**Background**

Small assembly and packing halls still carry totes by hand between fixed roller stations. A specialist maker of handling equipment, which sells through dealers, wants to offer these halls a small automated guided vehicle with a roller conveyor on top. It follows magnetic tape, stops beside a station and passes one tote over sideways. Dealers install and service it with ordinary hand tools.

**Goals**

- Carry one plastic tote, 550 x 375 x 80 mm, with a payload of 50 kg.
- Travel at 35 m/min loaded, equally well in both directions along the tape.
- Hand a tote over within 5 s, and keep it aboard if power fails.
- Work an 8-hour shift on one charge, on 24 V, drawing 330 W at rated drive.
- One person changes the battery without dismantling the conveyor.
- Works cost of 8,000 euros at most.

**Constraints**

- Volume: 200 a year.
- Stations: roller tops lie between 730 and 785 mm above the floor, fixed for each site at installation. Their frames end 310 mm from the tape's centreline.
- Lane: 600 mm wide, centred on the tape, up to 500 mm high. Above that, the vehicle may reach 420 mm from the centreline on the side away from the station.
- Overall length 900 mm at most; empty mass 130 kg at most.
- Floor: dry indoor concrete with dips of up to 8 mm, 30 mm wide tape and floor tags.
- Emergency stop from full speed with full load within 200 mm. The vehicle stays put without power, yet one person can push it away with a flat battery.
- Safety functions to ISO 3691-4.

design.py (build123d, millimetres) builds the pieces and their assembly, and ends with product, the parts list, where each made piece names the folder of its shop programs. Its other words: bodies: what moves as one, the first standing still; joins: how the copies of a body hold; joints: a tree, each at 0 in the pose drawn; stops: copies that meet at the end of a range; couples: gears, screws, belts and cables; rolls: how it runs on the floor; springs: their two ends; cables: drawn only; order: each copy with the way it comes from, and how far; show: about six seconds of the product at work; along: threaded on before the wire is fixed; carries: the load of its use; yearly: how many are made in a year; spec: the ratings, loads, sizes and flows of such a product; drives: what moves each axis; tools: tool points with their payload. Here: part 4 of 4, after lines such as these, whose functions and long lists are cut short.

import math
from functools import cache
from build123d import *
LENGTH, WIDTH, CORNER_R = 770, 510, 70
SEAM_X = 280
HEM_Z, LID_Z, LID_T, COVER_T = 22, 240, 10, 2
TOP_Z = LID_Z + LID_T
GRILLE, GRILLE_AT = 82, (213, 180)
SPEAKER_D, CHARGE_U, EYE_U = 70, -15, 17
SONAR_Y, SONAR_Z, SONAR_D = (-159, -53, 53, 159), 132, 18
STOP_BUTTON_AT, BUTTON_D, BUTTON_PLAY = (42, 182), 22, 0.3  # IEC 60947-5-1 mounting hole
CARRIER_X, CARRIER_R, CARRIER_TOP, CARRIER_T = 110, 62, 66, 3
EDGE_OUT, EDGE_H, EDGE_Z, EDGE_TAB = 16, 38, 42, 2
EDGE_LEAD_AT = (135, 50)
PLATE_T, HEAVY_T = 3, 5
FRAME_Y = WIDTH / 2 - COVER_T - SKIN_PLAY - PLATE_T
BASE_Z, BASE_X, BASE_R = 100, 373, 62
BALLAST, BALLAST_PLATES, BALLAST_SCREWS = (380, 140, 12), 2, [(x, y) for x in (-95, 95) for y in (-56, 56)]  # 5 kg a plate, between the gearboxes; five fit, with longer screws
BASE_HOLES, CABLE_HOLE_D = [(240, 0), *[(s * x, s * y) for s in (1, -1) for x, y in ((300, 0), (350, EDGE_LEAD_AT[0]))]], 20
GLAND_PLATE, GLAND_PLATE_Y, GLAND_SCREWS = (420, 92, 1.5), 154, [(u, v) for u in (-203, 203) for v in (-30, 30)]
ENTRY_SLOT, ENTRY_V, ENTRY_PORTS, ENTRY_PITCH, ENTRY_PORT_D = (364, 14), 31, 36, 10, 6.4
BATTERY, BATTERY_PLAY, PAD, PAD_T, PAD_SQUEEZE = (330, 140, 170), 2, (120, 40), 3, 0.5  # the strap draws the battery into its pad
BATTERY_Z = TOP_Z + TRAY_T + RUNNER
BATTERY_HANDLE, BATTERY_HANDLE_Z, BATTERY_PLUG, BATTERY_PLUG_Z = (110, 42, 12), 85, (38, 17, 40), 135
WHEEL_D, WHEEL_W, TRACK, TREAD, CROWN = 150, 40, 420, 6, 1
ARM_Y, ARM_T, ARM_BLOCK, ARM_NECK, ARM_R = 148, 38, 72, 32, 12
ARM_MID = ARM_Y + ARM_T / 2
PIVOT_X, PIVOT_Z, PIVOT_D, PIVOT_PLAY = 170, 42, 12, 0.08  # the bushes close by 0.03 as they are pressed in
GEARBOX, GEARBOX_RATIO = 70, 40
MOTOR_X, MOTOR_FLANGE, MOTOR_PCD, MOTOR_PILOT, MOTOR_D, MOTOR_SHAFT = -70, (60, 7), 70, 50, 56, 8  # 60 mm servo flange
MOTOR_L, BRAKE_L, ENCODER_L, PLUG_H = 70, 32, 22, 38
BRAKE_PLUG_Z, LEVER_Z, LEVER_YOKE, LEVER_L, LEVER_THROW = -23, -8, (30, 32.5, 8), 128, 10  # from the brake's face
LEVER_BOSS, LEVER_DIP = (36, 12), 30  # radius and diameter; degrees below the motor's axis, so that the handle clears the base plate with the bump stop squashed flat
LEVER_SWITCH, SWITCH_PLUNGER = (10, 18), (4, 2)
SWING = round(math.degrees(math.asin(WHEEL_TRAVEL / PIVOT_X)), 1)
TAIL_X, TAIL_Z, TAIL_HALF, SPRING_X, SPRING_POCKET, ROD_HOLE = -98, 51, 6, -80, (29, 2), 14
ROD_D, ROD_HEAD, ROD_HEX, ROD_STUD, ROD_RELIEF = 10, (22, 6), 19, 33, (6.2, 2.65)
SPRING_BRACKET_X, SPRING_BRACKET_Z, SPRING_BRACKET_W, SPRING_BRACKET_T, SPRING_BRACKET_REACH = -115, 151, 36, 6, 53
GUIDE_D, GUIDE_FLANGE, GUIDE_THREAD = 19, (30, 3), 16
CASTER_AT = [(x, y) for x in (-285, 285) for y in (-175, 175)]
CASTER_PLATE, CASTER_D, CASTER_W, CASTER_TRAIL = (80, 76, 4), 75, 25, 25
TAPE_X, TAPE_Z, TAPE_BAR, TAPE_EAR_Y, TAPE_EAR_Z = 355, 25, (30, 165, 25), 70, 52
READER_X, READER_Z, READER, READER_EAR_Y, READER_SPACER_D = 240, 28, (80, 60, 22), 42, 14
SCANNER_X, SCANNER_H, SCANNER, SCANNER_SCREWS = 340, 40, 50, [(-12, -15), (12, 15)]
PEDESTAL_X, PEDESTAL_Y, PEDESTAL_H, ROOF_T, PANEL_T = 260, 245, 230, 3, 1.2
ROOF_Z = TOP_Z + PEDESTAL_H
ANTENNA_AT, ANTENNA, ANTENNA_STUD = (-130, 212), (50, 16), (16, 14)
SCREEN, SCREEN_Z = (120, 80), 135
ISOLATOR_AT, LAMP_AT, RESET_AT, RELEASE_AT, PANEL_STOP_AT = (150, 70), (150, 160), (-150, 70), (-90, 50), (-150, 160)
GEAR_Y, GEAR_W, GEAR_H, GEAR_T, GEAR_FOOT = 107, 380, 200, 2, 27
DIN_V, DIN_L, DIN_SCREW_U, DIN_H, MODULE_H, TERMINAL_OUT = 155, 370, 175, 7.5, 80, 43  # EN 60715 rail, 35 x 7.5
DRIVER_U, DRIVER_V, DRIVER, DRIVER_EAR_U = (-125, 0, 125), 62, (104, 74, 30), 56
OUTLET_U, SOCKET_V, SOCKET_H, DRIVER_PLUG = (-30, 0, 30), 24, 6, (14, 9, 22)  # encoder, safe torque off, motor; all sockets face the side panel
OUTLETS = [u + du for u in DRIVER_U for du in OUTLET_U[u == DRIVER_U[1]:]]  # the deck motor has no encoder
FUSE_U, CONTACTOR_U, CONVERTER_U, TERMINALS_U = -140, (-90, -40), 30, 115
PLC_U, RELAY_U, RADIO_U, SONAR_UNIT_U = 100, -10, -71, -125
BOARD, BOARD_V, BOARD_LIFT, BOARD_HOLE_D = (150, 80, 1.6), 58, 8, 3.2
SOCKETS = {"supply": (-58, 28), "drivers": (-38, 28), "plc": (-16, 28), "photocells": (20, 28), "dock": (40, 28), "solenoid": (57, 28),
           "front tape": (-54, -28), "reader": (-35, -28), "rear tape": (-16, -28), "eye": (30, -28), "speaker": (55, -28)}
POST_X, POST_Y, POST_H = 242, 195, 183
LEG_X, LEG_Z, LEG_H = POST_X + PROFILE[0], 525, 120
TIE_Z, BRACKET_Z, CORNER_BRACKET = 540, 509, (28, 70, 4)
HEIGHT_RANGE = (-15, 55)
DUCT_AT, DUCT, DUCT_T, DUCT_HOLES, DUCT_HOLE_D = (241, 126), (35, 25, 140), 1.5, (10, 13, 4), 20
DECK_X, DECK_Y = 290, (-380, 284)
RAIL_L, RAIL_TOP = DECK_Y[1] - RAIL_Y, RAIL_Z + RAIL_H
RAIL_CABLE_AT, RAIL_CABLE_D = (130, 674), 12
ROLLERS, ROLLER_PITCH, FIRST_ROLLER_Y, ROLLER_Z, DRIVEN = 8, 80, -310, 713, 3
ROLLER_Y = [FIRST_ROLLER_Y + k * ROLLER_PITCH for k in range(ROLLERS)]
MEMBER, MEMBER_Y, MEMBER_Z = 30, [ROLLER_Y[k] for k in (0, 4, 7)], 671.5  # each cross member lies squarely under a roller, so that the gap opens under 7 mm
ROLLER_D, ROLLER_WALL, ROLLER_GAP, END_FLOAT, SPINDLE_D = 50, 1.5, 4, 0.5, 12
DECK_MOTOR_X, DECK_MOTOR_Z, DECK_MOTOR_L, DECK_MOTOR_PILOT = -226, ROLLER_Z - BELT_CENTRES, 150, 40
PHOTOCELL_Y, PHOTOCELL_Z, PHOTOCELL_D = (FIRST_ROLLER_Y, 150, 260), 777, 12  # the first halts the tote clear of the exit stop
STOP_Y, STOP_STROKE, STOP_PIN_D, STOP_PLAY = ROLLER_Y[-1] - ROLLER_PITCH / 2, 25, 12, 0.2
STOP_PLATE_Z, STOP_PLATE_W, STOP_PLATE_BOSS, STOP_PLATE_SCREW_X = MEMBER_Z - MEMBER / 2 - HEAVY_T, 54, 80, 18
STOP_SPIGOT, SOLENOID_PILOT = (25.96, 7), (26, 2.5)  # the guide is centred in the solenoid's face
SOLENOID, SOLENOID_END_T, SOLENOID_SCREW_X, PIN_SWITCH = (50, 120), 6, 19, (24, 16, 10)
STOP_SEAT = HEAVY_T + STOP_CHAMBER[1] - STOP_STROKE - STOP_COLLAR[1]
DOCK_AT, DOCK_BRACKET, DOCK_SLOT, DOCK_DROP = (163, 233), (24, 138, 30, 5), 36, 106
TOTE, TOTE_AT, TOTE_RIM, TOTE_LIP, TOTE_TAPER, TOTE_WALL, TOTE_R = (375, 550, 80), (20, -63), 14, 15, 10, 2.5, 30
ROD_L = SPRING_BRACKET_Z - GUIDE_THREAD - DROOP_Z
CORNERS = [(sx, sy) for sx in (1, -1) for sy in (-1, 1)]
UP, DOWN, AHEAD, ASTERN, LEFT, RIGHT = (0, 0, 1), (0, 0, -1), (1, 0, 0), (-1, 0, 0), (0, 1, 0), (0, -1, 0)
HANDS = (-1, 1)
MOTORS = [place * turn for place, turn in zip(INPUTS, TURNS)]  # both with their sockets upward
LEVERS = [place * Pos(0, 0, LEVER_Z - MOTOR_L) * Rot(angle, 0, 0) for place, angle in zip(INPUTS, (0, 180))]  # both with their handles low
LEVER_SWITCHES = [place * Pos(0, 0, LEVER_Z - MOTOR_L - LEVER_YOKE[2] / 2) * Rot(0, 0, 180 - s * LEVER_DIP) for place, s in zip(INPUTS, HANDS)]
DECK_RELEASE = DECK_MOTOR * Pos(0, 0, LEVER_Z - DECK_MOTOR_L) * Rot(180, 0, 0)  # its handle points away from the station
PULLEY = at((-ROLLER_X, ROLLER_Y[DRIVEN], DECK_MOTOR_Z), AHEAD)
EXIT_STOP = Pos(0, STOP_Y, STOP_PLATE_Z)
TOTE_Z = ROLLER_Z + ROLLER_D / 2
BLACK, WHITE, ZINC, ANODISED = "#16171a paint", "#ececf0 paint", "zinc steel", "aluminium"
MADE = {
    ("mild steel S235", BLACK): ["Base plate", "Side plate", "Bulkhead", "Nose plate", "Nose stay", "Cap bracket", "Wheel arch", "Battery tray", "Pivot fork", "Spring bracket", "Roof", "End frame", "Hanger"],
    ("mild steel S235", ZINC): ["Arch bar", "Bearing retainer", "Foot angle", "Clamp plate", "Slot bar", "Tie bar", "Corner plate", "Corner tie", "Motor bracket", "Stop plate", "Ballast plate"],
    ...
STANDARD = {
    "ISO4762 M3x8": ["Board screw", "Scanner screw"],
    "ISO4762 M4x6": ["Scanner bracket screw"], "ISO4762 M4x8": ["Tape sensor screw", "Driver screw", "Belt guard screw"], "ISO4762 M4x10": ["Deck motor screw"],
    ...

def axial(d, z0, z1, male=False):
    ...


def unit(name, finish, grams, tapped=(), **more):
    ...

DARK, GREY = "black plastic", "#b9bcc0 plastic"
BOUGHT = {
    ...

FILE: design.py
    "Tag reader": unit("RFID reader 24 V 1 W, CAN", DARK, 140), "Speaker": unit("speaker 77 mm 8 ohm 3 W", DARK, 140),
    "Bumper edge": unit("safety edge 38 x 16 with 8k2 end resistor", "black rubber", 280, material="rubber EPDM"),
    **{name: unit("rubber grommet 20", "black rubber", 2, material="rubber EPDM") for name in ("Base grommet", "Roof grommet")}, "Rail grommet": unit("rubber grommet 12", "black rubber", 1, material="rubber EPDM"),
    "Cable entry": unit("split cable entry strip 364 x 14, 36 slit ports", "black rubber", 50, material="rubber EPDM"),
    "Roof plug": unit("blanking plug 16", DARK, 1, material="LDPE"),
    "Tote": unit("polypropylene tote 550 x 375 x 80", "#0aa028 plastic", 800, material="PP", prop=True),
}
SCREWED = {"Guide rod": axial(8, ROD_L + ROD_RELIEF[1], ROD_L + ROD_STUD, True), "Spring guide": axial(8, 0, GUIDE_THREAD)}


# ---------------------------------------------------------------- bodies and joins
def batch(piece, count, k=0):
    """The k-th lot of so many copies."""
    return [f"{piece}-{k * count + n + 1}" for n in range(count)]


def lot(k, counts):
    return [name for piece, count in counts.items() for name in batch(piece, count, k)]


def ones(*pieces, k=0):
    return [f"{piece}-{k + 1}" for piece in pieces]


def plain_end(k):
    return "Toothed head-1" if k == DRIVEN else f"Plain head-{k + (k < DRIVEN)}"


SIDES, ARMS = ("right", "left"), ones("Swing arm", "Left swing arm")
BODIES = {"frame": []}
for k, side in enumerate(SIDES):
    BODIES[f"{side} arm"] = [ARMS[k]] + ones("Ring spacer", "Bearing retainer", "Gearbox case", "Wheel motor", "Wheel brake", "Lever switch", "Wheel encoder", k=k) + lot(
        k, {"Pivot bush": 2, "Wheel bearing outer": 2, "Gearbox screw": 4, "Motor screw": 4})
    BODIES[f"{side} wheel"] = ones("Axle", "Gearbox key", "Wheel key", "Wheel hub", "Tyre", "Axle washer", "Axle screw", "Gearbox output", k=k) + lot(k, {"Wheel bearing inner": 2, "Axle spacer": 2})
    BODIES[f"{side} rotor"] = ones("Wheel rotor", "Gearbox input", k=k)
    BODIES[f"{side} release"] = ones("Brake lever", k=k)
for k in range(len(CASTER_AT)):
    BODIES[f"caster {k + 1}"], BODIES[f"caster wheel {k + 1}"] = ones("Caster fork", k=k), ones("Caster wheel", k=k)
BODIES["deck"] = lot(0, {
    "Leg": 4, "Clamp plate": 8, "Slot bar": 16, "Clamp washer": 32, "Clamp bolt": 32, "Tie washer": 8, "Tie bolt": 4, "Corner bracket": 4, "Bracket bolt": 4, "Leg screw": 8,
    "Tie bar": 4, "Hanger": 4, "Leg nut": 8, "Hanger washer": 8, "Hanger bolt": 8, "Hanger nut": 8, "Hanger screw": 8, "End rail screw": 4, "Side strip": 2, "Rail cap": 4,
    "Rail cap screw": 8, "Corner plate": 2, "Corner tie": 2, "Corner nut": 10, "Corner screw": 10, "Cross member": 3, "Member screw": 6, "Belt guard": 2, "Belt guard nut": 6, "Belt guard screw": 6, "Photocell": 3,
    "Photocell nut": 3, "Roller bearing inner": 2 * ROLLERS, "Spindle": ROLLERS, "Spindle spacer": 2 * ROLLERS, "Spindle screw": 2 * ROLLERS, "Round belt": ROLLERS - 1,
    "Member nut": 7, "Bracket screw": 2, "Stop plate screw": 4, "Deck motor screw": 4, "Guard screw": 2, "Solenoid screw": 2, "Docking sensor screw": 2, "Finger plate screw": 2}) + ones(
    "Drive rail", "Sensor rail", "End rail", "End strip", "Rail grommet", "Motor bracket", "Deck motor", "Deck brake", "Toothed belt", "Pulley guard", "Stop plate", "Stop guide", "Stop spring",
    "Finger plate", "Solenoid", "Docking bracket", "Docking bracket screw", "Docking sensor")
for k in range(ROLLERS):
    BODIES[f"roller {k + 1}"] = [*ones("Roller tube", "Groove head", k=k), plain_end(k), *batch("Roller bearing outer", 2, k)]
BODIES.update({"deck motor": ones("Deck motor shaft", "Motor pulley", "Pulley set screw"), "deck release": ones("Deck brake lever"), "exit stop": ones("Stop pin", "Solenoid plunger"), "tote": ["Tote-1"]})


def joined(how, host, guests):
    return [[guest, host, how] for guest in guests]


POWER_MODULES = ["Fuse holder-1", "Contactor-1", "Contactor-2", "Converter-1", "Terminal block-1"]
CONTROL_MODULES = ones("PLC", "Safety relay", "Radio", "Sonar controller")
# MIG fillets, stitched on long seams; weld nuts are projection-welded; the rim is butt-welded to the skirt and ground flush
JOINS = [
    *joined("weld", "Base plate-1", lot(0, {"Side plate": 2, "Bulkhead": 2, "Nose stay": 4, "Cap bracket": 4, "Wheel arch": 2, "Pivot fork": 2, "Spring bracket": 2})),
    *joined("weld", "Side plate-1", batch("Bulkhead", 2)), *joined("weld", "Side plate-2", batch("Bulkhead", 2)),
    *joined("weld", "Roof-1", lot(0, {"End frame": 2, "Foot nut": 4})), *joined("weld", "Base plate-1", batch("Caster nut", 16) + batch("Ballast nut", 4)),
    *joined("press", "Power plate-1", batch("Plate nut", 8)), *joined("press", "Control plate-1", batch("Plate nut", 2, 4)),
    *joined("press", "Lid-1", batch("Pedestal dowel", 2)), *joined("press", "Control plate-1", batch("Standoff", 6)),
    *joined("press", "Grille-1", batch("Plate stud", 4)), *joined("press", "Service plate-1", batch("Plate stud", 4, 1)),
    *joined("snap", "Mounting rail-1", POWER_MODULES), *joined("snap", "Mounting rail-2", CONTROL_MODULES),
    *joined("snap", "Base plate-1", batch("Base grommet", len(BASE_HOLES))), *joined("snap", "Roof-1", batch("Roof plug", 8)),
    *joined("press", "Battery tray-1", batch("Tray nut", 2)), ["Battery plug-1", "Battery-1", "snap"],
    *[[f"Driver plug-{n + 1}", f"Motor driver-{k + 1}", "snap"] for n, x in enumerate(OUTLETS) for k, u in enumerate(DRIVER_U) if x - u in OUTLET_U],
    ["Touch screen-1", "Screen panel-1", "snap"], ["Roof grommet-1", "Roof-1", "snap"], ["Rail grommet-1", "Sensor rail-1", "snap"], ["Battery pad-1", "Battery tray-1", "glue"]]
for k in range(2):
    JOINS += [*joined("weld", f"Skirt rim-{k + 1}", ones("Cap ledge", "End skirt", k=k)), ones("Bumper edge", "Bumper carrier", k=k) + ["glue"],
              ones("Tyre", "Wheel hub", k=k) + ["overmould"], ones("Bump stop", "Guide rod", k=k) + ["press"],
              [f"Band seat-{2 * k + 1}", f"End skirt-{k + 1}", "weld"], [f"Band seat-{2 * k + 2}", f"Skirt rim-{k + 1}", "weld"],
              *joined("weld", f"Nose plate-{k + 1}", batch("Nose stay", 2, k) + batch("Side plate", 2)),
              *joined("weld", f"Bulkhead-{k + 1}", batch("Cap bracket", 2, k)), ones("Wheel arch", "Side plate", k=k) + ["weld"], ones("Arch standoff", "Arch bar", k=k) + ["press"],
              ones("Cable entry", "Gland plate", k=k) + ["snap"], ones("Contact block", "Stop button", k=k) + ["snap"],
              ones("Wheel rotor", "Gearbox input", k=k) + ["press"],  # the gearbox's own clamping hub grips the motor shaft
              *joined("press", ARMS[k], batch("Pivot bush", 2, k)), *joined("press", f"Axle-{k + 1}", batch("Wheel bearing inner", 2, k)),
              *joined("press", f"Bulkhead-{2 - k}", batch("Lid nut", 2, k)), *joined("press", f"End frame-{k + 1}", batch("Frame nut", 8, k)),
              *joined("press", f"Belt guard-{k + 1}", batch("Belt guard nut", 3, k))]
for k in range(ROLLERS):
    for head, ring in zip((plain_end(k), f"Groove head-{k + 1}"), batch("Roller bearing outer", 2, k)):
        JOINS += [[head, f"Roller tube-{k + 1}", "glue"], [ring, head, "press"]]


# ---------------------------------------------------------------- joints
def hinge(name, on, point, axis, **more):
    return {"name": name, "type": "hinge", "on": on, "moves": name, "at": tuple(point), "axis": axis, **more}


def slide(name, on, point, axis, span, **more):
    return {"name": name, "type": "slide", "on": on, "moves": name, "at": tuple(point), "axis": axis, "range": span, **more}


JOINTS, STOPS, COUPLES, COILS, DRIVEN_AXES = [], [], [], [], []
for k, (side, s) in enumerate(zip(SIDES, (1, -1))):
    arm, wheel, rotor = f"{side} arm", f"{side} wheel", f"{side} rotor"
    # The floor holds the arm level against its spring; it droops only where the floor falls away
    JOINTS += [hinge(arm, "frame", (PIVOT_X, -s * ARM_MID, PIVOT_Z), LEFT, range=[-SWING, SWING], holds_by="load"),
               hinge(wheel, arm, (0, -s * TRACK / 2, WHEEL_D / 2), LEFT), hinge(rotor, arm, MOTORS[k].position, AHEAD),
               hinge(f"{side} release", arm, LEVERS[k].position, (0, 0, s), range=[0, LEVER_THROW], holds_by=ones("Brake lever", "Wheel brake", k=k))]
    STOPS += [{"joint": arm, "at": -SWING, "between": [ARMS[k], f"Guide rod-{k + 1}"]}, {"joint": arm, "at": SWING, "between": [ARMS[k], f"Bump stop-{k + 1}"]}]
    COUPLES += [{"follows": rotor, "drive": wheel, "ratio": s * GEARBOX_RATIO, "between": ones("Gearbox input", "Gearbox output", k=k), "unit": True}]
    COILS += [{"copy": f"Wheel spring-{k + 1}", "from": [arm, (SPRING_X, -s * ARM_MID, TAIL_Z + TAIL_HALF)], "to": ["frame", (SPRING_X, -s * ARM_MID, SPRING_BRACKET_Z - GUIDE_FLANGE[1])]}]
    # 0.32 N m at 3000 rpm, 40:1, 75 % efficient
    DRIVEN_AXES += [{"joint": wheel, "by": ones("Wheel motor", "Wheel rotor", k=k), "rated": 9.5, "peak": 19, "speed": 450, "brake": True}]
for k, (x, y) in enumerate(CASTER_AT):
    JOINTS += [hinge(f"caster {k + 1}", "frame", (x, y, BASE_Z), UP), hinge(f"caster wheel {k + 1}", f"caster {k + 1}", (x - CASTER_TRAIL, y, CASTER_D / 2), LEFT)]
# The four legs are set one by one, each held by its own ten bolts, and the hangers slide 20 more on the legs
JOINTS += [slide("deck", "frame", (LEG_X, POST_Y, TIE_Z), UP, HEIGHT_RANGE, holds_by=["Clamp plate-1", "Post-1"]),
           hinge("deck motor", "deck", PULLEY.position, ASTERN),
           hinge("deck release", "deck", DECK_RELEASE.position, DOWN, range=[0, LEVER_THROW], holds_by=["Deck brake lever-1", "Deck brake-1"]),
           *[hinge(f"roller {k + 1}", "deck", (0, y, ROLLER_Z), ASTERN) for k, y in enumerate(ROLLER_Y)],
           slide("exit stop", "deck", EXIT_STOP.position, UP, [0, STOP_STROKE]),
           slide("tote", "deck", (*TOTE_AT, TOTE_Z), LEFT, [0, 700], loose=True)]  # the rollers carry it off by friction
STOPS += [{"joint": "deck", "at": HEIGHT_RANGE[0], "between": ["Clamp plate-1", "Stop washer-1"]}, {"joint": "deck", "at": HEIGHT_RANGE[1], "between": ["Slot bar-1", "Post cap-1"]},
          {"joint": "exit stop", "at": 0, "between": ["Solenoid plunger-1", "Solenoid-1"]}, {"joint": "exit stop", "at": STOP_STROKE, "between": ["Stop pin-1", "Stop guide-1"]}]
COUPLES += [{"follows": f"roller {DRIVEN + 1}", "drive": "deck motor", "between": ["Toothed head-1", "Motor pulley-1"], "belt": "Toothed belt-1"}]
for k in [*range(DRIVEN - 1, -1, -1), *range(DRIVEN + 1, ROLLERS)]:
    before = k + 1 if k < DRIVEN else k - 1
    COUPLES += [{"follows": f"roller {k + 1}", "drive": f"roller {before + 1}", "between": [f"Groove head-{k + 1}", f"Groove head-{before + 1}"], "belt": f"Round belt-{min(k, before) + 1}"}]
COILS += [{"copy": "Stop spring-1", "from": ["deck", (0, STOP_Y, STOP_PLATE_Z - SOLENOID_PILOT[1])], "to": ["exit stop", (0, STOP_Y, STOP_PLATE_Z + STOP_SEAT)]}]
DRIVEN_AXES += [{"joint": "deck motor", "by": ["Deck motor-1", "Deck motor shaft-1"], "rated": 5.7, "peak": 11, "speed": 450, "brake": True},
                {"joint": "exit stop", "by": ["Solenoid-1", "Solenoid plunger-1"], "rated": 20, "peak": 20, "speed": 80, "brake": False}]


# ---------------------------------------------------------------- order of assembly
# Medium thread locker goes on the screws of the drive units, casters, ballast, spindles and pulley, and on the stop pin's thread
def put(names, way=None, travel=40, **more):
    return {"put": [names] if isinstance(names, str) else names, **({"from": way, "travel": travel} if way else {}), **more}


def aside(name, steps, way, travel):
    return [{"group": name, "steps": steps}, put("@" + name, way, travel)]


def back(way):
    return tuple(-v for v in way)


def drive_steps(k, out):
    """The unit leaves the bench with its spring held between the arm and the guide."""
    one, rings = lambda *pieces: ones(*pieces, k=k), list(zip(batch("Wheel bearing outer", 2, k), batch("Wheel bearing inner", 2, k)))
    return [put(ARMS[k]), put(f"Pivot bush-{2 * k + 1}", back(out), 20), put(f"Pivot bush-{2 * k + 2}", out, 20),
            put(list(rings[0]), out), put(one("Ring spacer"), out), put(f"Axle spacer-{2 * k + 1}", out), put(list(rings[1]), out),
            put(one("Axle"), back(out), 80), put(one("Gearbox key"), AHEAD, 10), put(one("Gearbox case", "Gearbox output", "Gearbox input"), back(out), 60),
            put(one("Bearing retainer"), out), put(batch("Gearbox screw", 4, k), out, 55), put(f"Axle spacer-{2 * k + 2}", out), put(one("Wheel key"), AHEAD, 10),
            # The tread is injection-moulded onto the primed hub
            *aside(f"wheel {k + 1}", [put(one("Wheel hub")), put(one("Tyre"), in_place="poured")], out, 40), put(one("Axle washer"), out), put(one("Axle screw"), out),
            put(one("Wheel motor", "Wheel rotor", "Wheel brake", "Brake lever", "Lever switch", "Wheel encoder"), ASTERN, 30),
            *[put(batch("Motor screw", 2, 2 * k + n), path=[(-20, 0, 0), (0, 0, z)]) for n, z in enumerate((60, -60))],
            put(one("Guide rod"), DOWN, 130), put(one("Bump stop"), UP, 100), put(one("Wheel spring"), UP, 115), put(one("Spring guide"), UP, 95)]


def roller_steps(k):
    rings = list(zip(batch("Roller bearing outer", 2, k), batch("Roller bearing inner", 2, k)))
    return [put(f"Roller tube-{k + 1}"), put(plain_end(k), ASTERN), put(f"Groove head-{k + 1}", AHEAD), put(list(rings[0]), ASTERN), put(list(rings[1]), AHEAD),
            put(f"Spindle-{k + 1}", AHEAD, 2 * DECK_X), put(f"Spindle spacer-{2 * k + 1}", ASTERN), put(f"Spindle spacer-{2 * k + 2}", AHEAD)]


def post_steps(k, sx, sy):
    """Leg k, with its plates and nuts, slides down its post."""
    out = (sx, 0, 0)
    steps = [put(f"Leg-{k + 1}")]
    for n, way in ((2 * k, (0, -sx, 0)), (2 * k + 1, (0, sx, 0))):
        steps += [put(f"Clamp plate-{n + 1}", way), put(batch("Slot bar", 2, n), UP, LEG_H), put(batch("Clamp washer", 4, n), way), put(batch("Clamp bolt", 4, n), way)]
    return [*aside(f"leg {k + 1}", [*steps, put(f"Corner bracket-{k + 1}", DOWN), put(batch("Leg screw", 2, k), DOWN), put(f"Tie bar-{k + 1}", back(out)),
                                    put(f"Bracket bolt-{k + 1}", out), *[put(name, out) for name in batch("Tie washer", 2, k)], put(f"Tie bolt-{k + 1}", out, 50)], UP, POST_H),
            put(batch("Leg nut", 2, k), UP, LEG_H), put(f"Post cap-{k + 1}", UP), put(batch("Post cap screw", 2, k), UP)]


def end_frame_steps(k, s):
    nuts = batch("Frame nut", 8, k)
    return aside(f"end frame {k + 1}", [put(f"End frame-{k + 1}"), put(nuts[:4], (-s, 0, 0)), put(nuts[4:6], (0, s, 0), 10), put(nuts[6:], (0, -s, 0), 10)], DOWN, 40)


def belt_guard_steps(k, out):
    return [*aside(f"belt guard {k + 1}", [put(f"Belt guard-{k + 1}"), put(batch("Belt guard nut", 3, k), path=[tuple(-10 * v for v in out), (0, 0, -50)])], UP, 120),
            put(batch("Belt guard screw", 3, k), out)]


FLANK_WAYS, END_WAYS = (RIGHT, LEFT), (AHEAD, ASTERN)
ORDER = [put("Base plate-1"), put(batch("Caster nut", 16) + batch("Ballast nut", 4), UP), put(batch("Pivot fork", 2), DOWN, 80), put(batch("Nose stay", 4), DOWN, 60), put(batch("Nose plate", 2), DOWN), put(batch("Spring bracket", 2), UP, 80),
         *[step for k in range(2) for step in aside(f"bulkhead {2 - k}", [put(f"Bulkhead-{2 - k}"), put(batch("Lid nut", 2, k), DOWN, 140)], UP, 140)],
         put(batch("Cap bracket", 4), UP, 140), put(batch("Wheel arch", 2), UP, 80), put("Side plate-1", RIGHT), put("Side plate-2", LEFT), put(batch("Base grommet", len(BASE_HOLES)), DOWN, 100)]
for k, (out, ahead) in enumerate(zip(FLANK_WAYS, END_WAYS)):
    ORDER += [*aside(f"drive {k + 1}", drive_steps(k, out), DOWN, 200), put(ones("Pivot pin", k=k), out, 130), put(ones("Pivot clip", k=k), DOWN), put(ones("Rod nut", k=k), UP),
              *aside(f"arch bar {k + 1}", [put(ones("Arch bar", k=k)), put(ones("Arch standoff", k=k), back(out))], DOWN, 60), put(batch("Arch screw", 2, k), out),
              put(ones("Tape bracket", k=k), DOWN, 90), put(batch("Tape bracket screw", 2, k), DOWN), put(ones("Tape sensor", k=k), DOWN, 60), put(batch("Tape sensor screw", 2, k), ahead),
              *aside(f"scanner {k + 1}", [put(ones("Scanner bracket", k=k)), put(ones("Scanner", k=k), UP), put(batch("Scanner screw", 2, k), DOWN)], UP, 140),
              put(batch("Scanner bracket screw", 2, k), UP)]
ORDER += [*[step for k in range(len(CASTER_AT)) for step in (put(ones("Caster plate", "Caster fork", "Caster wheel", k=k), DOWN, 100), put(batch("Caster screw", 4, k), DOWN))],
          *[put(name, DOWN) for name in batch("Ballast plate", BALLAST_PLATES)], put(batch("Ballast screw", 4), DOWN), put(batch("Reader spacer", 2), DOWN, 80), put("Tag reader-1", DOWN), put(batch("Reader screw", 2), DOWN, 70),
          *aside("grille", [put("Grille-1"), put(batch("Plate stud", 4), RIGHT)], RIGHT, 20), put("Speaker-1", path=[(0, 15, 0), (-40, 0, 0), (0, 0, 120)]),
          put(batch("Stud nut", 4), path=[(0, 30, 0), (-40, 0, 0), (0, 0, 120)]),
          *aside("service plate", [put("Service plate-1"), put(batch("Plate stud", 4, 1), LEFT), put("Charge socket-1", LEFT), put("Panel nut-7", RIGHT),
                                   put("Docking eye-1", LEFT), put("Sensor nut-9", RIGHT)], LEFT, 40), put(batch("Stud nut", 4, 1), path=[(0, -30, 0), (40, 0, 0), (0, 0, 120)]),
          put("Lid-1", UP), put(batch("Lid screw", 4), UP), put(batch("Pedestal dowel", 2), UP),
          *[step for k in range(2) for step in aside(f"gland plate {k + 1}", [put(ones("Gland plate", k=k)), put(ones("Cable entry", k=k), UP)], UP, 40)], put(batch("Gland plate screw", 8), UP),
          *aside("power plate", [put("Power plate-1"), put(batch("Plate nut", 8), LEFT), put("Mounting rail-1", RIGHT), put(batch("Mounting rail screw", 2), RIGHT), put(batch("Motor driver", 3), RIGHT),
                                 put(batch("Driver screw", 6), RIGHT), put(POWER_MODULES, RIGHT)], UP, 40),
          *aside("control plate", [put("Control plate-1"), put(batch("Standoff", 6) + batch("Plate nut", 2, 4), RIGHT), put("Mounting rail-2", LEFT), put(batch("Mounting rail screw", 2, 1), LEFT),
                                   put("Interface board-1", LEFT), put(batch("Board screw", 6), LEFT), put(CONTROL_MODULES, LEFT)], UP, 40), put(batch("Gear plate screw", 8), UP),
          *aside("battery tray", [put("Battery tray-1"), put(batch("Tray nut", 2), ASTERN), put("Battery pad-1", AHEAD)], UP, GEAR_H), put(batch("Battery runner", 2), UP, GEAR_H), put(batch("Runner screw", 4), UP),
          *aside("pedestal", [put("Roof-1"), put(batch("Foot nut", 4), DOWN), *end_frame_steps(0, 1), *end_frame_steps(1, -1), put("Roof grommet-1", DOWN), put("Antenna-1", UP), put("Antenna nut-1", DOWN),
                              put(batch("Post", 4), UP), put(batch("Post screw", 8), DOWN), put(batch("Post nut", 8), UP, POST_H), put(batch("Foot angle", 4), UP, POST_H),
                              put(batch("Foot screw", 4), UP), *[step for k, (sx, sy) in enumerate(CORNERS) for step in (
                                  put(ones("Foot bolt", k=k), (-sx, 0, 0)), put(ones("Stop washer", k=k), (0, sy, 0)), put(ones("Stop bolt", k=k), (0, sy, 0)))]], UP, PEDESTAL_H),
          put(batch("Pedestal screw", 8), UP, PEDESTAL_H + 20), put(batch("Roof plug", 8), UP),
          *[step for k, corner in enumerate(CORNERS) for step in post_steps(k, *corner)],
          put("Cable duct-1", UP, 150), put(batch("Duct screw", 2), UP)]
DECK_STEPS = [
    put("Drive rail-1"), put(batch("Cross member", 3), AHEAD), put(batch("Member screw", 3), ASTERN),
    put(batch("Member nut", 7), AHEAD, 2 * DECK_X),
    *aside("deck drive", [put("Motor bracket-1"), put(ones("Deck motor", "Deck motor shaft", "Deck brake", "Deck brake lever"), AHEAD), put(batch("Deck motor screw", 4), ASTERN),
                          put("Motor pulley-1", ASTERN), put("Pulley set screw-1", DOWN)], DOWN, 100), put(batch("Bracket screw", 2), RIGHT),
    *aside("stop unit", [put("Stop plate-1"), put(ones("Solenoid", "Solenoid plunger"), DOWN), put("Stop spring-1", UP), put("Stop pin-1", UP), put("Stop guide-1", UP, 80),
                         put(batch("Solenoid screw", 2), UP), put("Finger plate-1", UP), put(batch("Finger plate screw", 2), UP)], DOWN, 90), put(batch("Stop plate screw", 4), DOWN),
    *aside("docking", [put("Docking bracket-1"), put("Docking sensor-1", LEFT), put(batch("Docking sensor screw", 2), RIGHT)], DOWN, 40), put("Docking bracket screw-1", DOWN),
    *[step for k in range(ROLLERS) for step in aside(f"roller {k + 1}", roller_steps(k), AHEAD, 2 * DECK_X)], put(batch("Spindle screw", ROLLERS), ASTERN),
    # The belts are endless: each is slipped over the roller ends before the rail closes on them
    put("Toothed belt-1", in_place="wound"), put(batch("Round belt", ROLLERS - 1), in_place="wound"), put("Pulley guard-1", DOWN, 170), put(batch("Guard screw", 2), ASTERN),
    *aside("sensor rail", [put("Sensor rail-1"), put("Rail grommet-1", ASTERN)], AHEAD, 60),
    put(batch("Member screw", 3, 1) + batch("Spindle screw", ROLLERS, 1), AHEAD), *belt_guard_steps(0, ASTERN), *belt_guard_steps(1, AHEAD),
    put(batch("Photocell", 3), AHEAD), put(batch("Photocell nut", 3), ASTERN),
    put(batch("Hanger nut", 8) + [f"Corner nut-{n}" for n in (2, 3, 5, 6, 8, 10)], RIGHT, RAIL_L), put("End rail-1", RIGHT), put(batch("End rail screw", 4), RIGHT),
    put([f"Corner nut-{n}" for n in (1, 4, 7, 9)] + ["End strip-1"], AHEAD, 2 * DECK_X), put(batch("Side strip", 2), LEFT, RAIL_L + 10),
    *[step for k, way in enumerate((LEFT, LEFT, AHEAD, ASTERN)) for step in (put(ones("Rail cap", k=k), way), put(batch("Rail cap screw", 2, k), way))],
    put(batch("Corner plate", 2), UP), put(batch("Corner screw", 6), UP), put(batch("Corner tie", 2), DOWN), put(batch("Corner screw", 10)[6:], DOWN),
    put(batch("Hanger", 4), DOWN), put(batch("Hanger screw", 8), DOWN)]
ORDER += [*aside("roller deck", DECK_STEPS, UP, 170),
          *[put(batch(piece, 4, k), way) for k, way in enumerate(END_WAYS) for piece in ("Hanger washer", "Hanger bolt")],
          put(batch("Driver plug", len(OUTLETS)), RIGHT), put("Battery-1", AHEAD, 440), put("Battery strap-1", AHEAD, 110), put(batch("Strap screw", 2), AHEAD), put("Battery plug-1", AHEAD, 110),
          put("End panel-1", AHEAD), put(batch("Panel screw", 4, 2), AHEAD),
          *aside("console", [put("Screen panel-1"), put("Touch screen-1", ASTERN), put(["Stop button-2", "Stop mushroom-2"], ASTERN, 50),
                             put(ones("Isolator", "Signal lamp", "Reset button", "Release switch"), ASTERN, 50), put([f"Panel nut-{n}" for n in range(2, 7)], AHEAD, 50),
                             put("Contact block-2", AHEAD)], ASTERN, 50),
          put(batch("Panel screw", 4, 3), ASTERN)]
for k, (out, ahead) in enumerate(zip(FLANK_WAYS, END_WAYS)):
    flanks = list(enumerate((out, back(out))))
    ORDER += [put(ones("Side panel", k=k), out), put(batch("Panel screw", 4, k), out), put(ones("Side cover", k=k), out), put(batch("Cover screw", 6, k), out),
              *aside(f"skirt {k + 1}", [put(ones("End skirt", k=k)), put(ones("Skirt rim", k=k), ahead), put(batch("Band seat", 2, k), back(ahead), 110), put(ones("Cap ledge", k=k), UP),
                                        put(batch("Sonar", 4, k), ahead), put(batch("Sensor nut", 4, k), back(ahead))], ahead, 110),
              put(ones("Sensor band", k=k), ahead, 100),
              *aside(f"bumper {k + 1}", [put(ones("Bumper carrier", k=k)), put(ones("Bumper edge", k=k), ahead, 100)], ahead, 90),
              *[put([name for piece in ("Skirt screw", "Band screw", "Bumper screw") for name in batch(piece, 2, 2 * k + n)], way) for n, way in flanks]]
ORDER += [put("End cap-1", UP), *aside("button cap", [put("Button cap-1"), put(["Stop button-1", "Stop mushroom-1"], UP, 50), put("Panel nut-1", DOWN), put("Contact block-1", DOWN)], UP, 50),
          put(batch("Cap screw", 10), UP), put("Tote-1", UP, 90)]


# ---------------------------------------------------------------- cables
# Leads are tied to the frame at each end of a slack loop, and through the duct's holes; the ties are left out
def lead(d, colour, *way):
    """A cable through corners (x, y, z) on the frame or (x, y, z, body), bent to four diameters."""
    corners, on = [Vector(p[:3]) for p in way], [(*p[3:], "frame")[0] for p in way]
    runs = [b - a for a, b in zip(corners, corners[1:])]
    room = [run.length * (0.95 if k in (0, len(runs) - 1) else 0.49) for k, run in enumerate(runs)]
    through = [[on[0], tuple(corners[0]), tuple(runs[0].normalized())]]
    for k, (before, after) in enumerate(zip(runs, runs[1:])):
        cut = min(4 * d * math.tan(math.radians(before.get_angle(after)) / 2), room[k], room[k + 1])
        through += [[on[k + 1], tuple(corners[k + 1] + run.normalized() * s * cut), tuple(run.normalized())] for s, run in ((-1, before), (1, after))]
    return {"d": d, "finish": f"{colour} rubber", "through": [*through, [on[-1], tuple(corners[-1]), tuple(runs[-1].normalized())]]}

ROW_Y, ROW_TOP, ROW_FOOT = GEAR_Y + TERMINAL_OUT, TOP_Z + DIN_V + MODULE_H / 2, TOP_Z + DIN_V - MODULE_H / 2
PLUG_Y, PLUG_Z, OUTLET_Z = -GEAR_Y - DRIVER[2] - SOCKET_H, TOP_Z + DRIVER_V + SOCKET_V, TOP_Z + DRIVER_V - SOCKET_V
POWER_PORT_Y, CONTROL_PORT_Y = (s * (GLAND_PLATE_Y + ENTRY_V) for s in HANDS)
CONSOLE_X, SERVICE_Y = 42 - PEDESTAL_X, FRAME_Y + PLATE_T + COVER_T - 28
LANE_Z, CROSSING_Z = 200, 216  # under the lid
FLOOR_Z, OVER_Z = TOP_Z + 7, ROOF_Z - 16  # leads cross below and above the way by which the battery comes out


def above(x, side, z=OVER_Z):
    """Down into a terminal of the power (side -1) or control (side 1) row."""
    return [(x, side * ROW_Y, z), (x, side * ROW_Y, ROW_TOP)]


def below(x, side, z):
    return [(x, side * ROW_Y, z), (x, side * ROW_Y, ROW_FOOT)]


def socket(name, y):
    """From the lane at y into a socket of the interface board."""
    u, v = SOCKETS[name]
    return [(-u, y, TOP_Z + BOARD_V + v), (-u, GEAR_Y + BOARD_LIFT + BOARD[2], TOP_Z + BOARD_V + v)]


def riser(s, port):
    """From the end s of the chassis along a lane of its own to the control side's port at that x."""
    y, z = 60 + 0.42 * s * port, LANE_Z + 2.5 * s
    return [(s * 215, y, z), (port, y, z), (port, CONTROL_PORT_Y, CROSSING_Z + 6)]


def to_terminal(port, x):
    return [(port, CONTROL_PORT_Y, 296), *below(x, 1, 335)]


def to_relay(port):
    return to_terminal(port, 0.62 * port + 9 - RELAY_U)


def to_socket(port, name):
    way = socket(name, ROW_Y - 5)
    return [(port, CONTROL_PORT_Y, way[0][2]), *way]


def to_driver(x, z=CROSSING_Z):
    """Up through the power side's nearest port, and round into the back of the plug at x."""
    port = x - (x + ENTRY_PITCH / 2) % ENTRY_PITCH
    return [(port, POWER_PORT_Y, z), (port, POWER_PORT_Y, OUTLET_Z), (x, PLUG_Y - DRIVER_PLUG[2], OUTLET_Z)]


def from_battery(y, x):
    z = BATTERY_Z + BATTERY_PLUG_Z
    return [(BATTERY[0] / 2 + BATTERY_PLUG[2], y, z), (x, y, z)]


def duct(dx, dy):
    x, y = DUCT_AT[0] + dx, DUCT_AT[1] + dy
    return [(x, y, ROOF_Z - 70), (x, y, ROOF_Z + DUCT[2] + 24)]


def outlet(first, dx, dy):
    """From a socket or terminal of the control side up the duct."""
    return [*first[::-1], (DUCT_AT[0] - 30, *first[0][1:]), *duct(dx, dy)]


def from_terminal(x, y):
    return [(x, y, 345), *below(x, 1, 345)]


CABLES = [
    lead(6, "red", *from_battery(-12, 236), (236, -86, 452), (-100, -86, 452), (FUSE_U, -86, OVER_Z), *above(FUSE_U, -1)),
    lead(6, "red", *below(FUSE_U, -1, 326)[::-1], (CONSOLE_X, -ROW_Y, 326)),
    lead(6, "red", (CONSOLE_X, -ROW_Y, 314), *below(CONTACTOR_U[0] - 10, -1, 314)),
    lead(6, "red", *above(CONTACTOR_U[0] + 5, -1)[::-1], *above(CONTACTOR_U[1], -1)),
    lead(6, "red", *below(CONTACTOR_U[1] - 12, -1, 322)[::-1], *below(TERMINALS_U - 37, -1, 322)),
    lead(6, "black", *from_battery(0, 228), (228, -96, OVER_Z), (TERMINALS_U + 30, -96, OVER_Z), *above(TERMINALS_U + 30, -1)),
    lead(6, "orange", (-GRILLE_AT[0] - CHARGE_U, SERVICE_Y, GRILLE_AT[1]), (-GRILLE_AT[0] - CHARGE_U, 170, GRILLE_AT[1]), *riser(-1, 175), (175, CONTROL_PORT_Y, OVER_Z), (175, -74, OVER_Z),
         (244, -74, 452), *from_battery(12, 244)[::-1]),
    lead(4, "yellow", *[(-GRILLE_AT[0] - CHARGE_U, y, GRILLE_AT[1] + 7) for y in (SERVICE_Y, 160)], *riser(-1, -75), *to_relay(-75)),
    *[lead(6, "black", *above(x, -1)[::-1], (x, y, OVER_Z), (x, y, PLUG_Z), (u - 35, y, PLUG_Z), (u - 35, PLUG_Y, PLUG_Z)) for u, x, y in zip(DRIVER_U, (100, 115, 131), (-222, -213, -204))],
    lead(3, "red", *below(CONTACTOR_U[0] + 12, -1, 304)[::-1], *below(CONVERTER_U - 10, -1, 304)),
    lead(3, "black", *below(TERMINALS_U - 12, -1, 350)[::-1], *below(CONVERTER_U + 18, -1, 350)),
    lead(4, "grey", *above(CONVERTER_U + 5, -1)[::-1], *above(CONVERTER_U + 5, 1)),
    lead(4, "grey", *above(CONVERTER_U - 15, -1)[::-1], (CONVERTER_U - 15, 20, OVER_Z), (-50, 20, OVER_Z), *above(-50, 1)),
    *[lead(4, "yellow", *above(x, 1, 460)[::-1], (x, y, 460), (u, y, 460), *above(u, -1, 460)) for x, y, u in ((5, -60, CONTACTOR_U[1] + 14), (-10, -20, CONTACTOR_U[0] - 14))],
    *[lead(4, "yellow", *to_relay(port)[::-1], (port, CONTROL_PORT_Y, 228), *to_driver(x, 228)) for port, x in zip((5, 15, 25), DRIVER_U)],
    *[lead(4, "grey", *above(x, 1, z)[::-1], (x, y, z), (-u, y, z), *above(-u, 1, z)) for x, y, z, u in ((-70, 180, 460, RADIO_U), (-85, 190, 464, SONAR_UNIT_U), (-100, 200, 468, RELAY_U - 10))],
    lead(3, "black", (-RADIO_U, GEAR_Y + 80, TOP_Z + DIN_V), (-RADIO_U, ANTENNA_AT[1], TOP_Z + DIN_V), (*ANTENNA_AT, TOP_Z + DIN_V), (*ANTENNA_AT, ROOF_Z - ANTENNA_STUD[1])),
    *[lead(4, "grey", *socket(name, y)[::-1], (x, y, z), *below(x, 1, z)) for name, x, y, z in (("supply", -110, 186, 336), ("plc", -85, 178, 336))],
    lead(4, "violet", *socket("drivers", 218)[::-1], (214, 218, PLUG_Z), (214, 218, FLOOR_Z), (214, -180, FLOOR_Z), (214, -180, PLUG_Z),
         (DRIVER_U[2] + 35, -180, PLUG_Z), (DRIVER_U[2] + 35, PLUG_Y, PLUG_Z)),
    *[lead(4, "violet", (a + 35, PLUG_Y, PLUG_Z), (a + 35, -170, PLUG_Z - 8), (b + 10, -170, PLUG_Z - 8), (b + 10, PLUG_Y, PLUG_Z)) for a, b in zip(DRIVER_U, DRIVER_U[1:])],
    lead(4, "yellow", (CONSOLE_X, ROW_Y, 410), (-190, ROW_Y, 410), (-190, 124, 468), (-20, 124, 468), *above(-20, 1, 468)),
    lead(4, "yellow", (CONSOLE_X, ROW_Y, 320), *below(-32, 1, 320)),
    lead(4, "yellow", (CONSOLE_X, -RELEASE_AT[0], TOP_Z + RELEASE_AT[1]), (-198, -RELEASE_AT[0], TOP_Z + RELEASE_AT[1]), (-198, -RELEASE_AT[0], 459), (-29, -RELEASE_AT[0], 459), *above(-29, 1, 459)),
    lead(4, "grey", (CONSOLE_X, -ROW_Y, 410), (-200, -ROW_Y, 410), (-200, 60, 410), (-200, 60, OVER_Z), (-150, 60, OVER_Z), *above(-150, 1)),
    lead(4, "grey", (34 - PEDESTAL_X, 0, TOP_Z + SCREEN_Z), (-186, 0, TOP_Z + SCREEN_Z), (-186, 0, OVER_Z), (-125, 0, OVER_Z), *above(-125, 1)),
    lead(4, "yellow", (-SEAM_X - STOP_BUTTON_AT[0], -STOP_BUTTON_AT[1], TOP_Z - 42), (-322, -182, 185), (-300, -150, 185), (-235, -150, 185), *riser(-1, -45), *to_relay(-45)),
    lead(4, "grey", (GRILLE_AT[0], 28 - FRAME_Y, GRILLE_AT[1]), (GRILLE_AT[0], -180, GRILLE_AT[1]), *riser(1, -95), *to_socket(-95, "speaker")),
    lead(4, "grey", (-GRILLE_AT[0] - EYE_U, SERVICE_Y, GRILLE_AT[1]), (-GRILLE_AT[0] - EYE_U, 190, GRILLE_AT[1]), *riser(-1, -85), *to_socket(-85, "eye")),
    lead(4, "violet", (READER_X, 0, READER_Z + READER[2]), (READER_X, 0, 125), (READER_X, 70, 135), *riser(1, 65), *to_socket(65, "reader")),
    lead(6, "orange", *to_driver(DRIVER_U[1] + OUTLET_U[2])[::-1], (165, 60, CROSSING_Z), (165, CONTROL_PORT_Y, CROSSING_Z), (165, CONTROL_PORT_Y, 300), (236, 126, 350), *duct(-4.5, 0),
         (190, 110, 644), (150, 110, 560), (90, 20, 560, "deck"), (0, ROLLER_Y[DRIVEN], DECK_MOTOR_Z, "deck"), (DECK_MOTOR_X + DECK_MOTOR_L + BRAKE_L + 10, ROLLER_Y[DRIVEN], DECK_MOTOR_Z, "deck")),
    lead(3, "yellow", *socket("solenoid", 222)[::-1], (-SOCKETS["solenoid"][0], 222, 456), (46, 222, 456), *above(46, 1, 456)),
    lead(3, "yellow", *outlet(from_terminal(52, 224), 0, 5.5), (200, 135, 644), (170, 150, 560), (90, STOP_Y, 600, "deck"), (SOLENOID[0] / 2, STOP_Y, 600, "deck")),
    lead(3, "yellow", *[(x, y, DECK_MOTOR_Z, "deck") for x, y in ((-SOLENOID[0] / 2, STOP_Y), (-52, STOP_Y), (-52, ROLLER_Y[DRIVEN] + MOTOR_D / 2))]),  # on to the deck motor's brake
    lead(3, "grey", *outlet(from_terminal(-65, 236), -1.5, -5.8), (195, 102, 644), (160, 135, 550), *[(x, STOP_Y, STOP_PLATE_Z - SOLENOID[1] - PIN_SWITCH[2] / 2, "deck") for x in (90, PIN_SWITCH[0] / 2)]),
    lead(3, "grey", *outlet(socket("dock", 230), 3.5, 4.5), (205, 142, 644), (190, 170, 580), (188, 205, 612, "deck"), (188, DOCK_AT[1] + 16, 612, "deck"),
         (DOCK_AT[0], DOCK_AT[1] + 16, 612, "deck"), (DOCK_AT[0], DOCK_AT[1] + 16, MEMBER_Z - MEMBER / 2 - DOCK_DROP + 25, "deck")),
    *[lead(3, "grey", *outlet(socket("photocells", 206 + 4 * k), 4.5 - 2 * (k == 0), 3 * k - 5), (200, 118 + 4 * k, 644), (200, RAIL_CABLE_AT[0] + dy, RAIL_CABLE_AT[1] + dz, "deck"),
           (278, RAIL_CABLE_AT[0] + dy, RAIL_CABLE_AT[1] + dz, "deck"), (278, RAIL_CABLE_AT[0] + dy, 728 + 5 * k, "deck"), (278, y, 728 + 5 * k, "deck"), (270, y, PHOTOCELL_Z - 8, "deck"))
      for k, (y, dy, dz) in enumerate(zip(PHOTOCELL_Y, (-2, 0, 2), (1, -2, 1)))]]
for k, (s, side, u, brake_port, lever_port) in enumerate(zip(HANDS, SIDES, DRIVER_U[::2], (-15, -5), (-65, -55))):
    tail = (LEVER_SWITCHES[k] * Pos(LEVER_BOSS[0], 0, -SWITCH_PLUNGER[1] - LEVER_SWITCH[1])).position
    CABLES += [lead(4, "yellow", (*tail, f"{side} arm"), (-204, tail.Y, tail.Z, f"{side} arm"), (-204, s * 130, 148, f"{side} arm"), (-204, s * 20, 160),
                    (lever_port, s * 20, CROSSING_Z), (lever_port, CONTROL_PORT_Y, CROSSING_Z), *to_relay(lever_port))]
    for d, colour, z, rest in ((6, "orange", 20, to_driver(u + OUTLET_U[2])), (4, "green", -BRAKE_L - ENCODER_L / 2, to_driver(u + OUTLET_U[0])),
                               (4, "yellow", BRAKE_PLUG_Z, [(brake_port, CONTROL_PORT_Y, CROSSING_Z), *to_relay(brake_port)])):
        x, y = MOTOR_X - MOTOR_L + z, s * (ARM_Y - GEARBOX / 2)
        CABLES += [lead(d, colour, (x, y, WHEEL_D / 2 + PLUG_H, f"{side} arm"), (x, y, 148, f"{side} arm"), (x, s * 20, 160), (rest[0][0], s * 20, CROSSING_Z), *rest)]
for s, tape, tape_port, field_port, stop_port, edge_port, sonar_port in ((1, "front tape", 75, -135, 35, 45, 125), (-1, "rear tape", 55, -145, -35, -25, 85)):
    CABLES += [
        lead(4, "violet", (s * (TAPE_X - TAPE_BAR[0] - 6), 0, TAPE_Z + TAPE_BAR[2] / 2), (s * 300, 0, 37.5), (s * 300, 0, 142), (s * 255, 0, 142), *riser(s, tape_port), *to_socket(tape_port, tape)),
        *[lead(4, colour, (s * (SCANNER_X - SCANNER / 2), y, 162), (s * 250, y, 162), *riser(s, port), *rest)
          for colour, y, port, rest in (("yellow", 6, stop_port, to_relay(stop_port)), ("grey", -6, field_port, to_terminal(field_port, field_port)))],
        lead(4, "yellow", (s * (SEAM_X + CARRIER_X), s * EDGE_LEAD_AT[0], EDGE_LEAD_AT[1]), *[(s * 350, s * EDGE_LEAD_AT[0], z) for z in (EDGE_LEAD_AT[1], 150)],
             (s * 315, s * 120, 150), (s * 255, s * 120, 150), *riser(s, edge_port), *to_relay(edge_port)),
        *[lead(4, "grey", (s * (LENGTH / 2 - 24), y, SONAR_Z), (s * 245, y, SONAR_Z), *riser(s, port), *to_terminal(port, 0.9 * port + 17))
          for y, port in zip(SONAR_Y, range(sonar_port, sonar_port + 4 * ENTRY_PITCH, ENTRY_PITCH))]]

RUN, HAND_OVER = 450, 260
SHOW = [{"move": {"exit stop": STOP_STROKE}, "seconds": 0.4}, {"move": {"roll": RUN}, "seconds": 1.2},
        {"move": {"roll": RUN - 2 * CASTER_TRAIL, **{f"caster {n}": 180 for n in (1, 2, 3, 4)}}, "seconds": 0.4}, {"move": {"roll": 0}, "seconds": 1.1},
        {"move": {"exit stop": 0}, "seconds": 0.4},
        *[{"move": {"deck motor": round(math.degrees(2 * way / ROLLER_D)), "tote": way}, "seconds": 1.4} for way in (HAND_OVER, 0)]]

product = {
    "name": "Tape-guided AGV with roller conveyor top",
    "yearly": 200,
    "pieces": {**{name: {"folder": name.lower().replace(" ", "_"), "material": material, "finish": finish, **({"threads": SCREWED[name]} if name in SCREWED else {})}
                  for (material, finish), names in MADE.items() for name in names},
               **{name: {"bought": standard, "finish": "steel" if "BEARING" in standard else ZINC} for standard, names in STANDARD.items() for name in names}, **BOUGHT},
    "bodies": BODIES, "joins": JOINS, "joints": JOINTS, "stops": STOPS, "couples": COUPLES, "springs": COILS, "drives": DRIVEN_AXES,
    "rolls": {"along": AHEAD, "wheels": [[f"{side} wheel", f"Tyre-{k + 1}"] for k, side in enumerate(SIDES)] + [[f"caster wheel {n}", f"Caster wheel-{n}"] for n in (1, 2, 3, 4)]},
    "tools": [{"on": "Cross member-2", "at": (*TOTE_AT, TOTE_Z), "payload_kg": 50}],
    "carries": [{"on": ["Tote-1"], "newtons": 500}],
    # Battery rail, 24 V, 30 A fuse: from the battery's plug 6 mm2 red through fuse and isolator to the contactors and the converter, and 6 mm2 black to the terminal block;
    #   orange pair from the charge socket to the plug's charge contacts.
    # Motor rail, 24 V, 22 A peak (the deck runs only at a standstill), behind two contactors in series: a 15 A fuse and a 1.5 mm2 pair to each of three drivers.
    #   Wheel motors (5.5 A, 11 A peak): outer drivers, orange leads; encoders: the drivers' inputs, green.
    #   Deck motor (3.3 A, 6.6 A peak) and its Hall sensors: middle driver, orange lead up the duct.
    # Logic rail, 24 V, 4 A, from the converter: safety relay and PLC; from the PLC the interface board, radio (coaxial lead to the antenna on the roof), screen, lamp and
    #   sonar controller (a grey lead to each sonar). The stop pin's switch goes to the PLC, which drives off only with the pin up.
    # Interface board: CAN (violet, but grey to the PLC, with a TVS array at each socket) to PLC, drivers, tape sensors and tag reader; outputs to solenoid with deck brake (0.8 + 0.3 A) and speaker.
    # Stop circuit (yellow), 15 of the safety relay's 16 inputs: stop buttons 4, scanners 4, key switch 2, reset 1, the contactors' mirror contacts 1, the brake levers'
    #   switches 2, the charge socket's pilot contact 1; the edges on its two 8k2 inputs.
    #   Its outputs: the contactors' coils; safe torque off of the wheel drivers, and of the deck driver (these leads also bring their logic supply); both wheel brakes (0.3 A each);
    #   and a contact in the lead of solenoid and deck brake, so that the pin springs up and the rollers stop. A stop button or an edge drops all five at once, until reset.
    #   Each scanner has a second lead, grey, to the PLC, which picks its fields by direction, bend and station, and slows down at the warning field. The stop field reaches 0.5 m
    #   at full speed: the drivers ramp down at 1 m/s2, then torque goes off and the brakes close; the vehicle goes on by itself when the field is clear.
    #   Key switch: "back off" lets it creep at 0.15 m/s away from a pressed edge while reset is held; "push" lifts the brakes with torque off.
    #   With a flat battery each wheel brake is lifted by its lever, behind the side cover. A lever that isn't home opens its switch: contactors and torque stay off in every
    #   position of the key, and lamp and screen say why, until both levers are home and reset is pressed.
    #   The charger's plug opens the pilot contact before its pins meet: contactors and torque stay off and the brakes on, until it is pulled and reset is pressed.
    #   Switches and pilot are closed when all is well, so that a broken lead stops the vehicle too.
    "cables": CABLES,
    "order": ORDER,
    "show": SHOW,
    "spec": {"size": [2 * (SEAM_X + CARRIER_X + EDGE_OUT), None, TOTE_Z + TOTE[2]], "grams": 125000, "volts": 24, "watts": 330, "run_hours": 8},
}
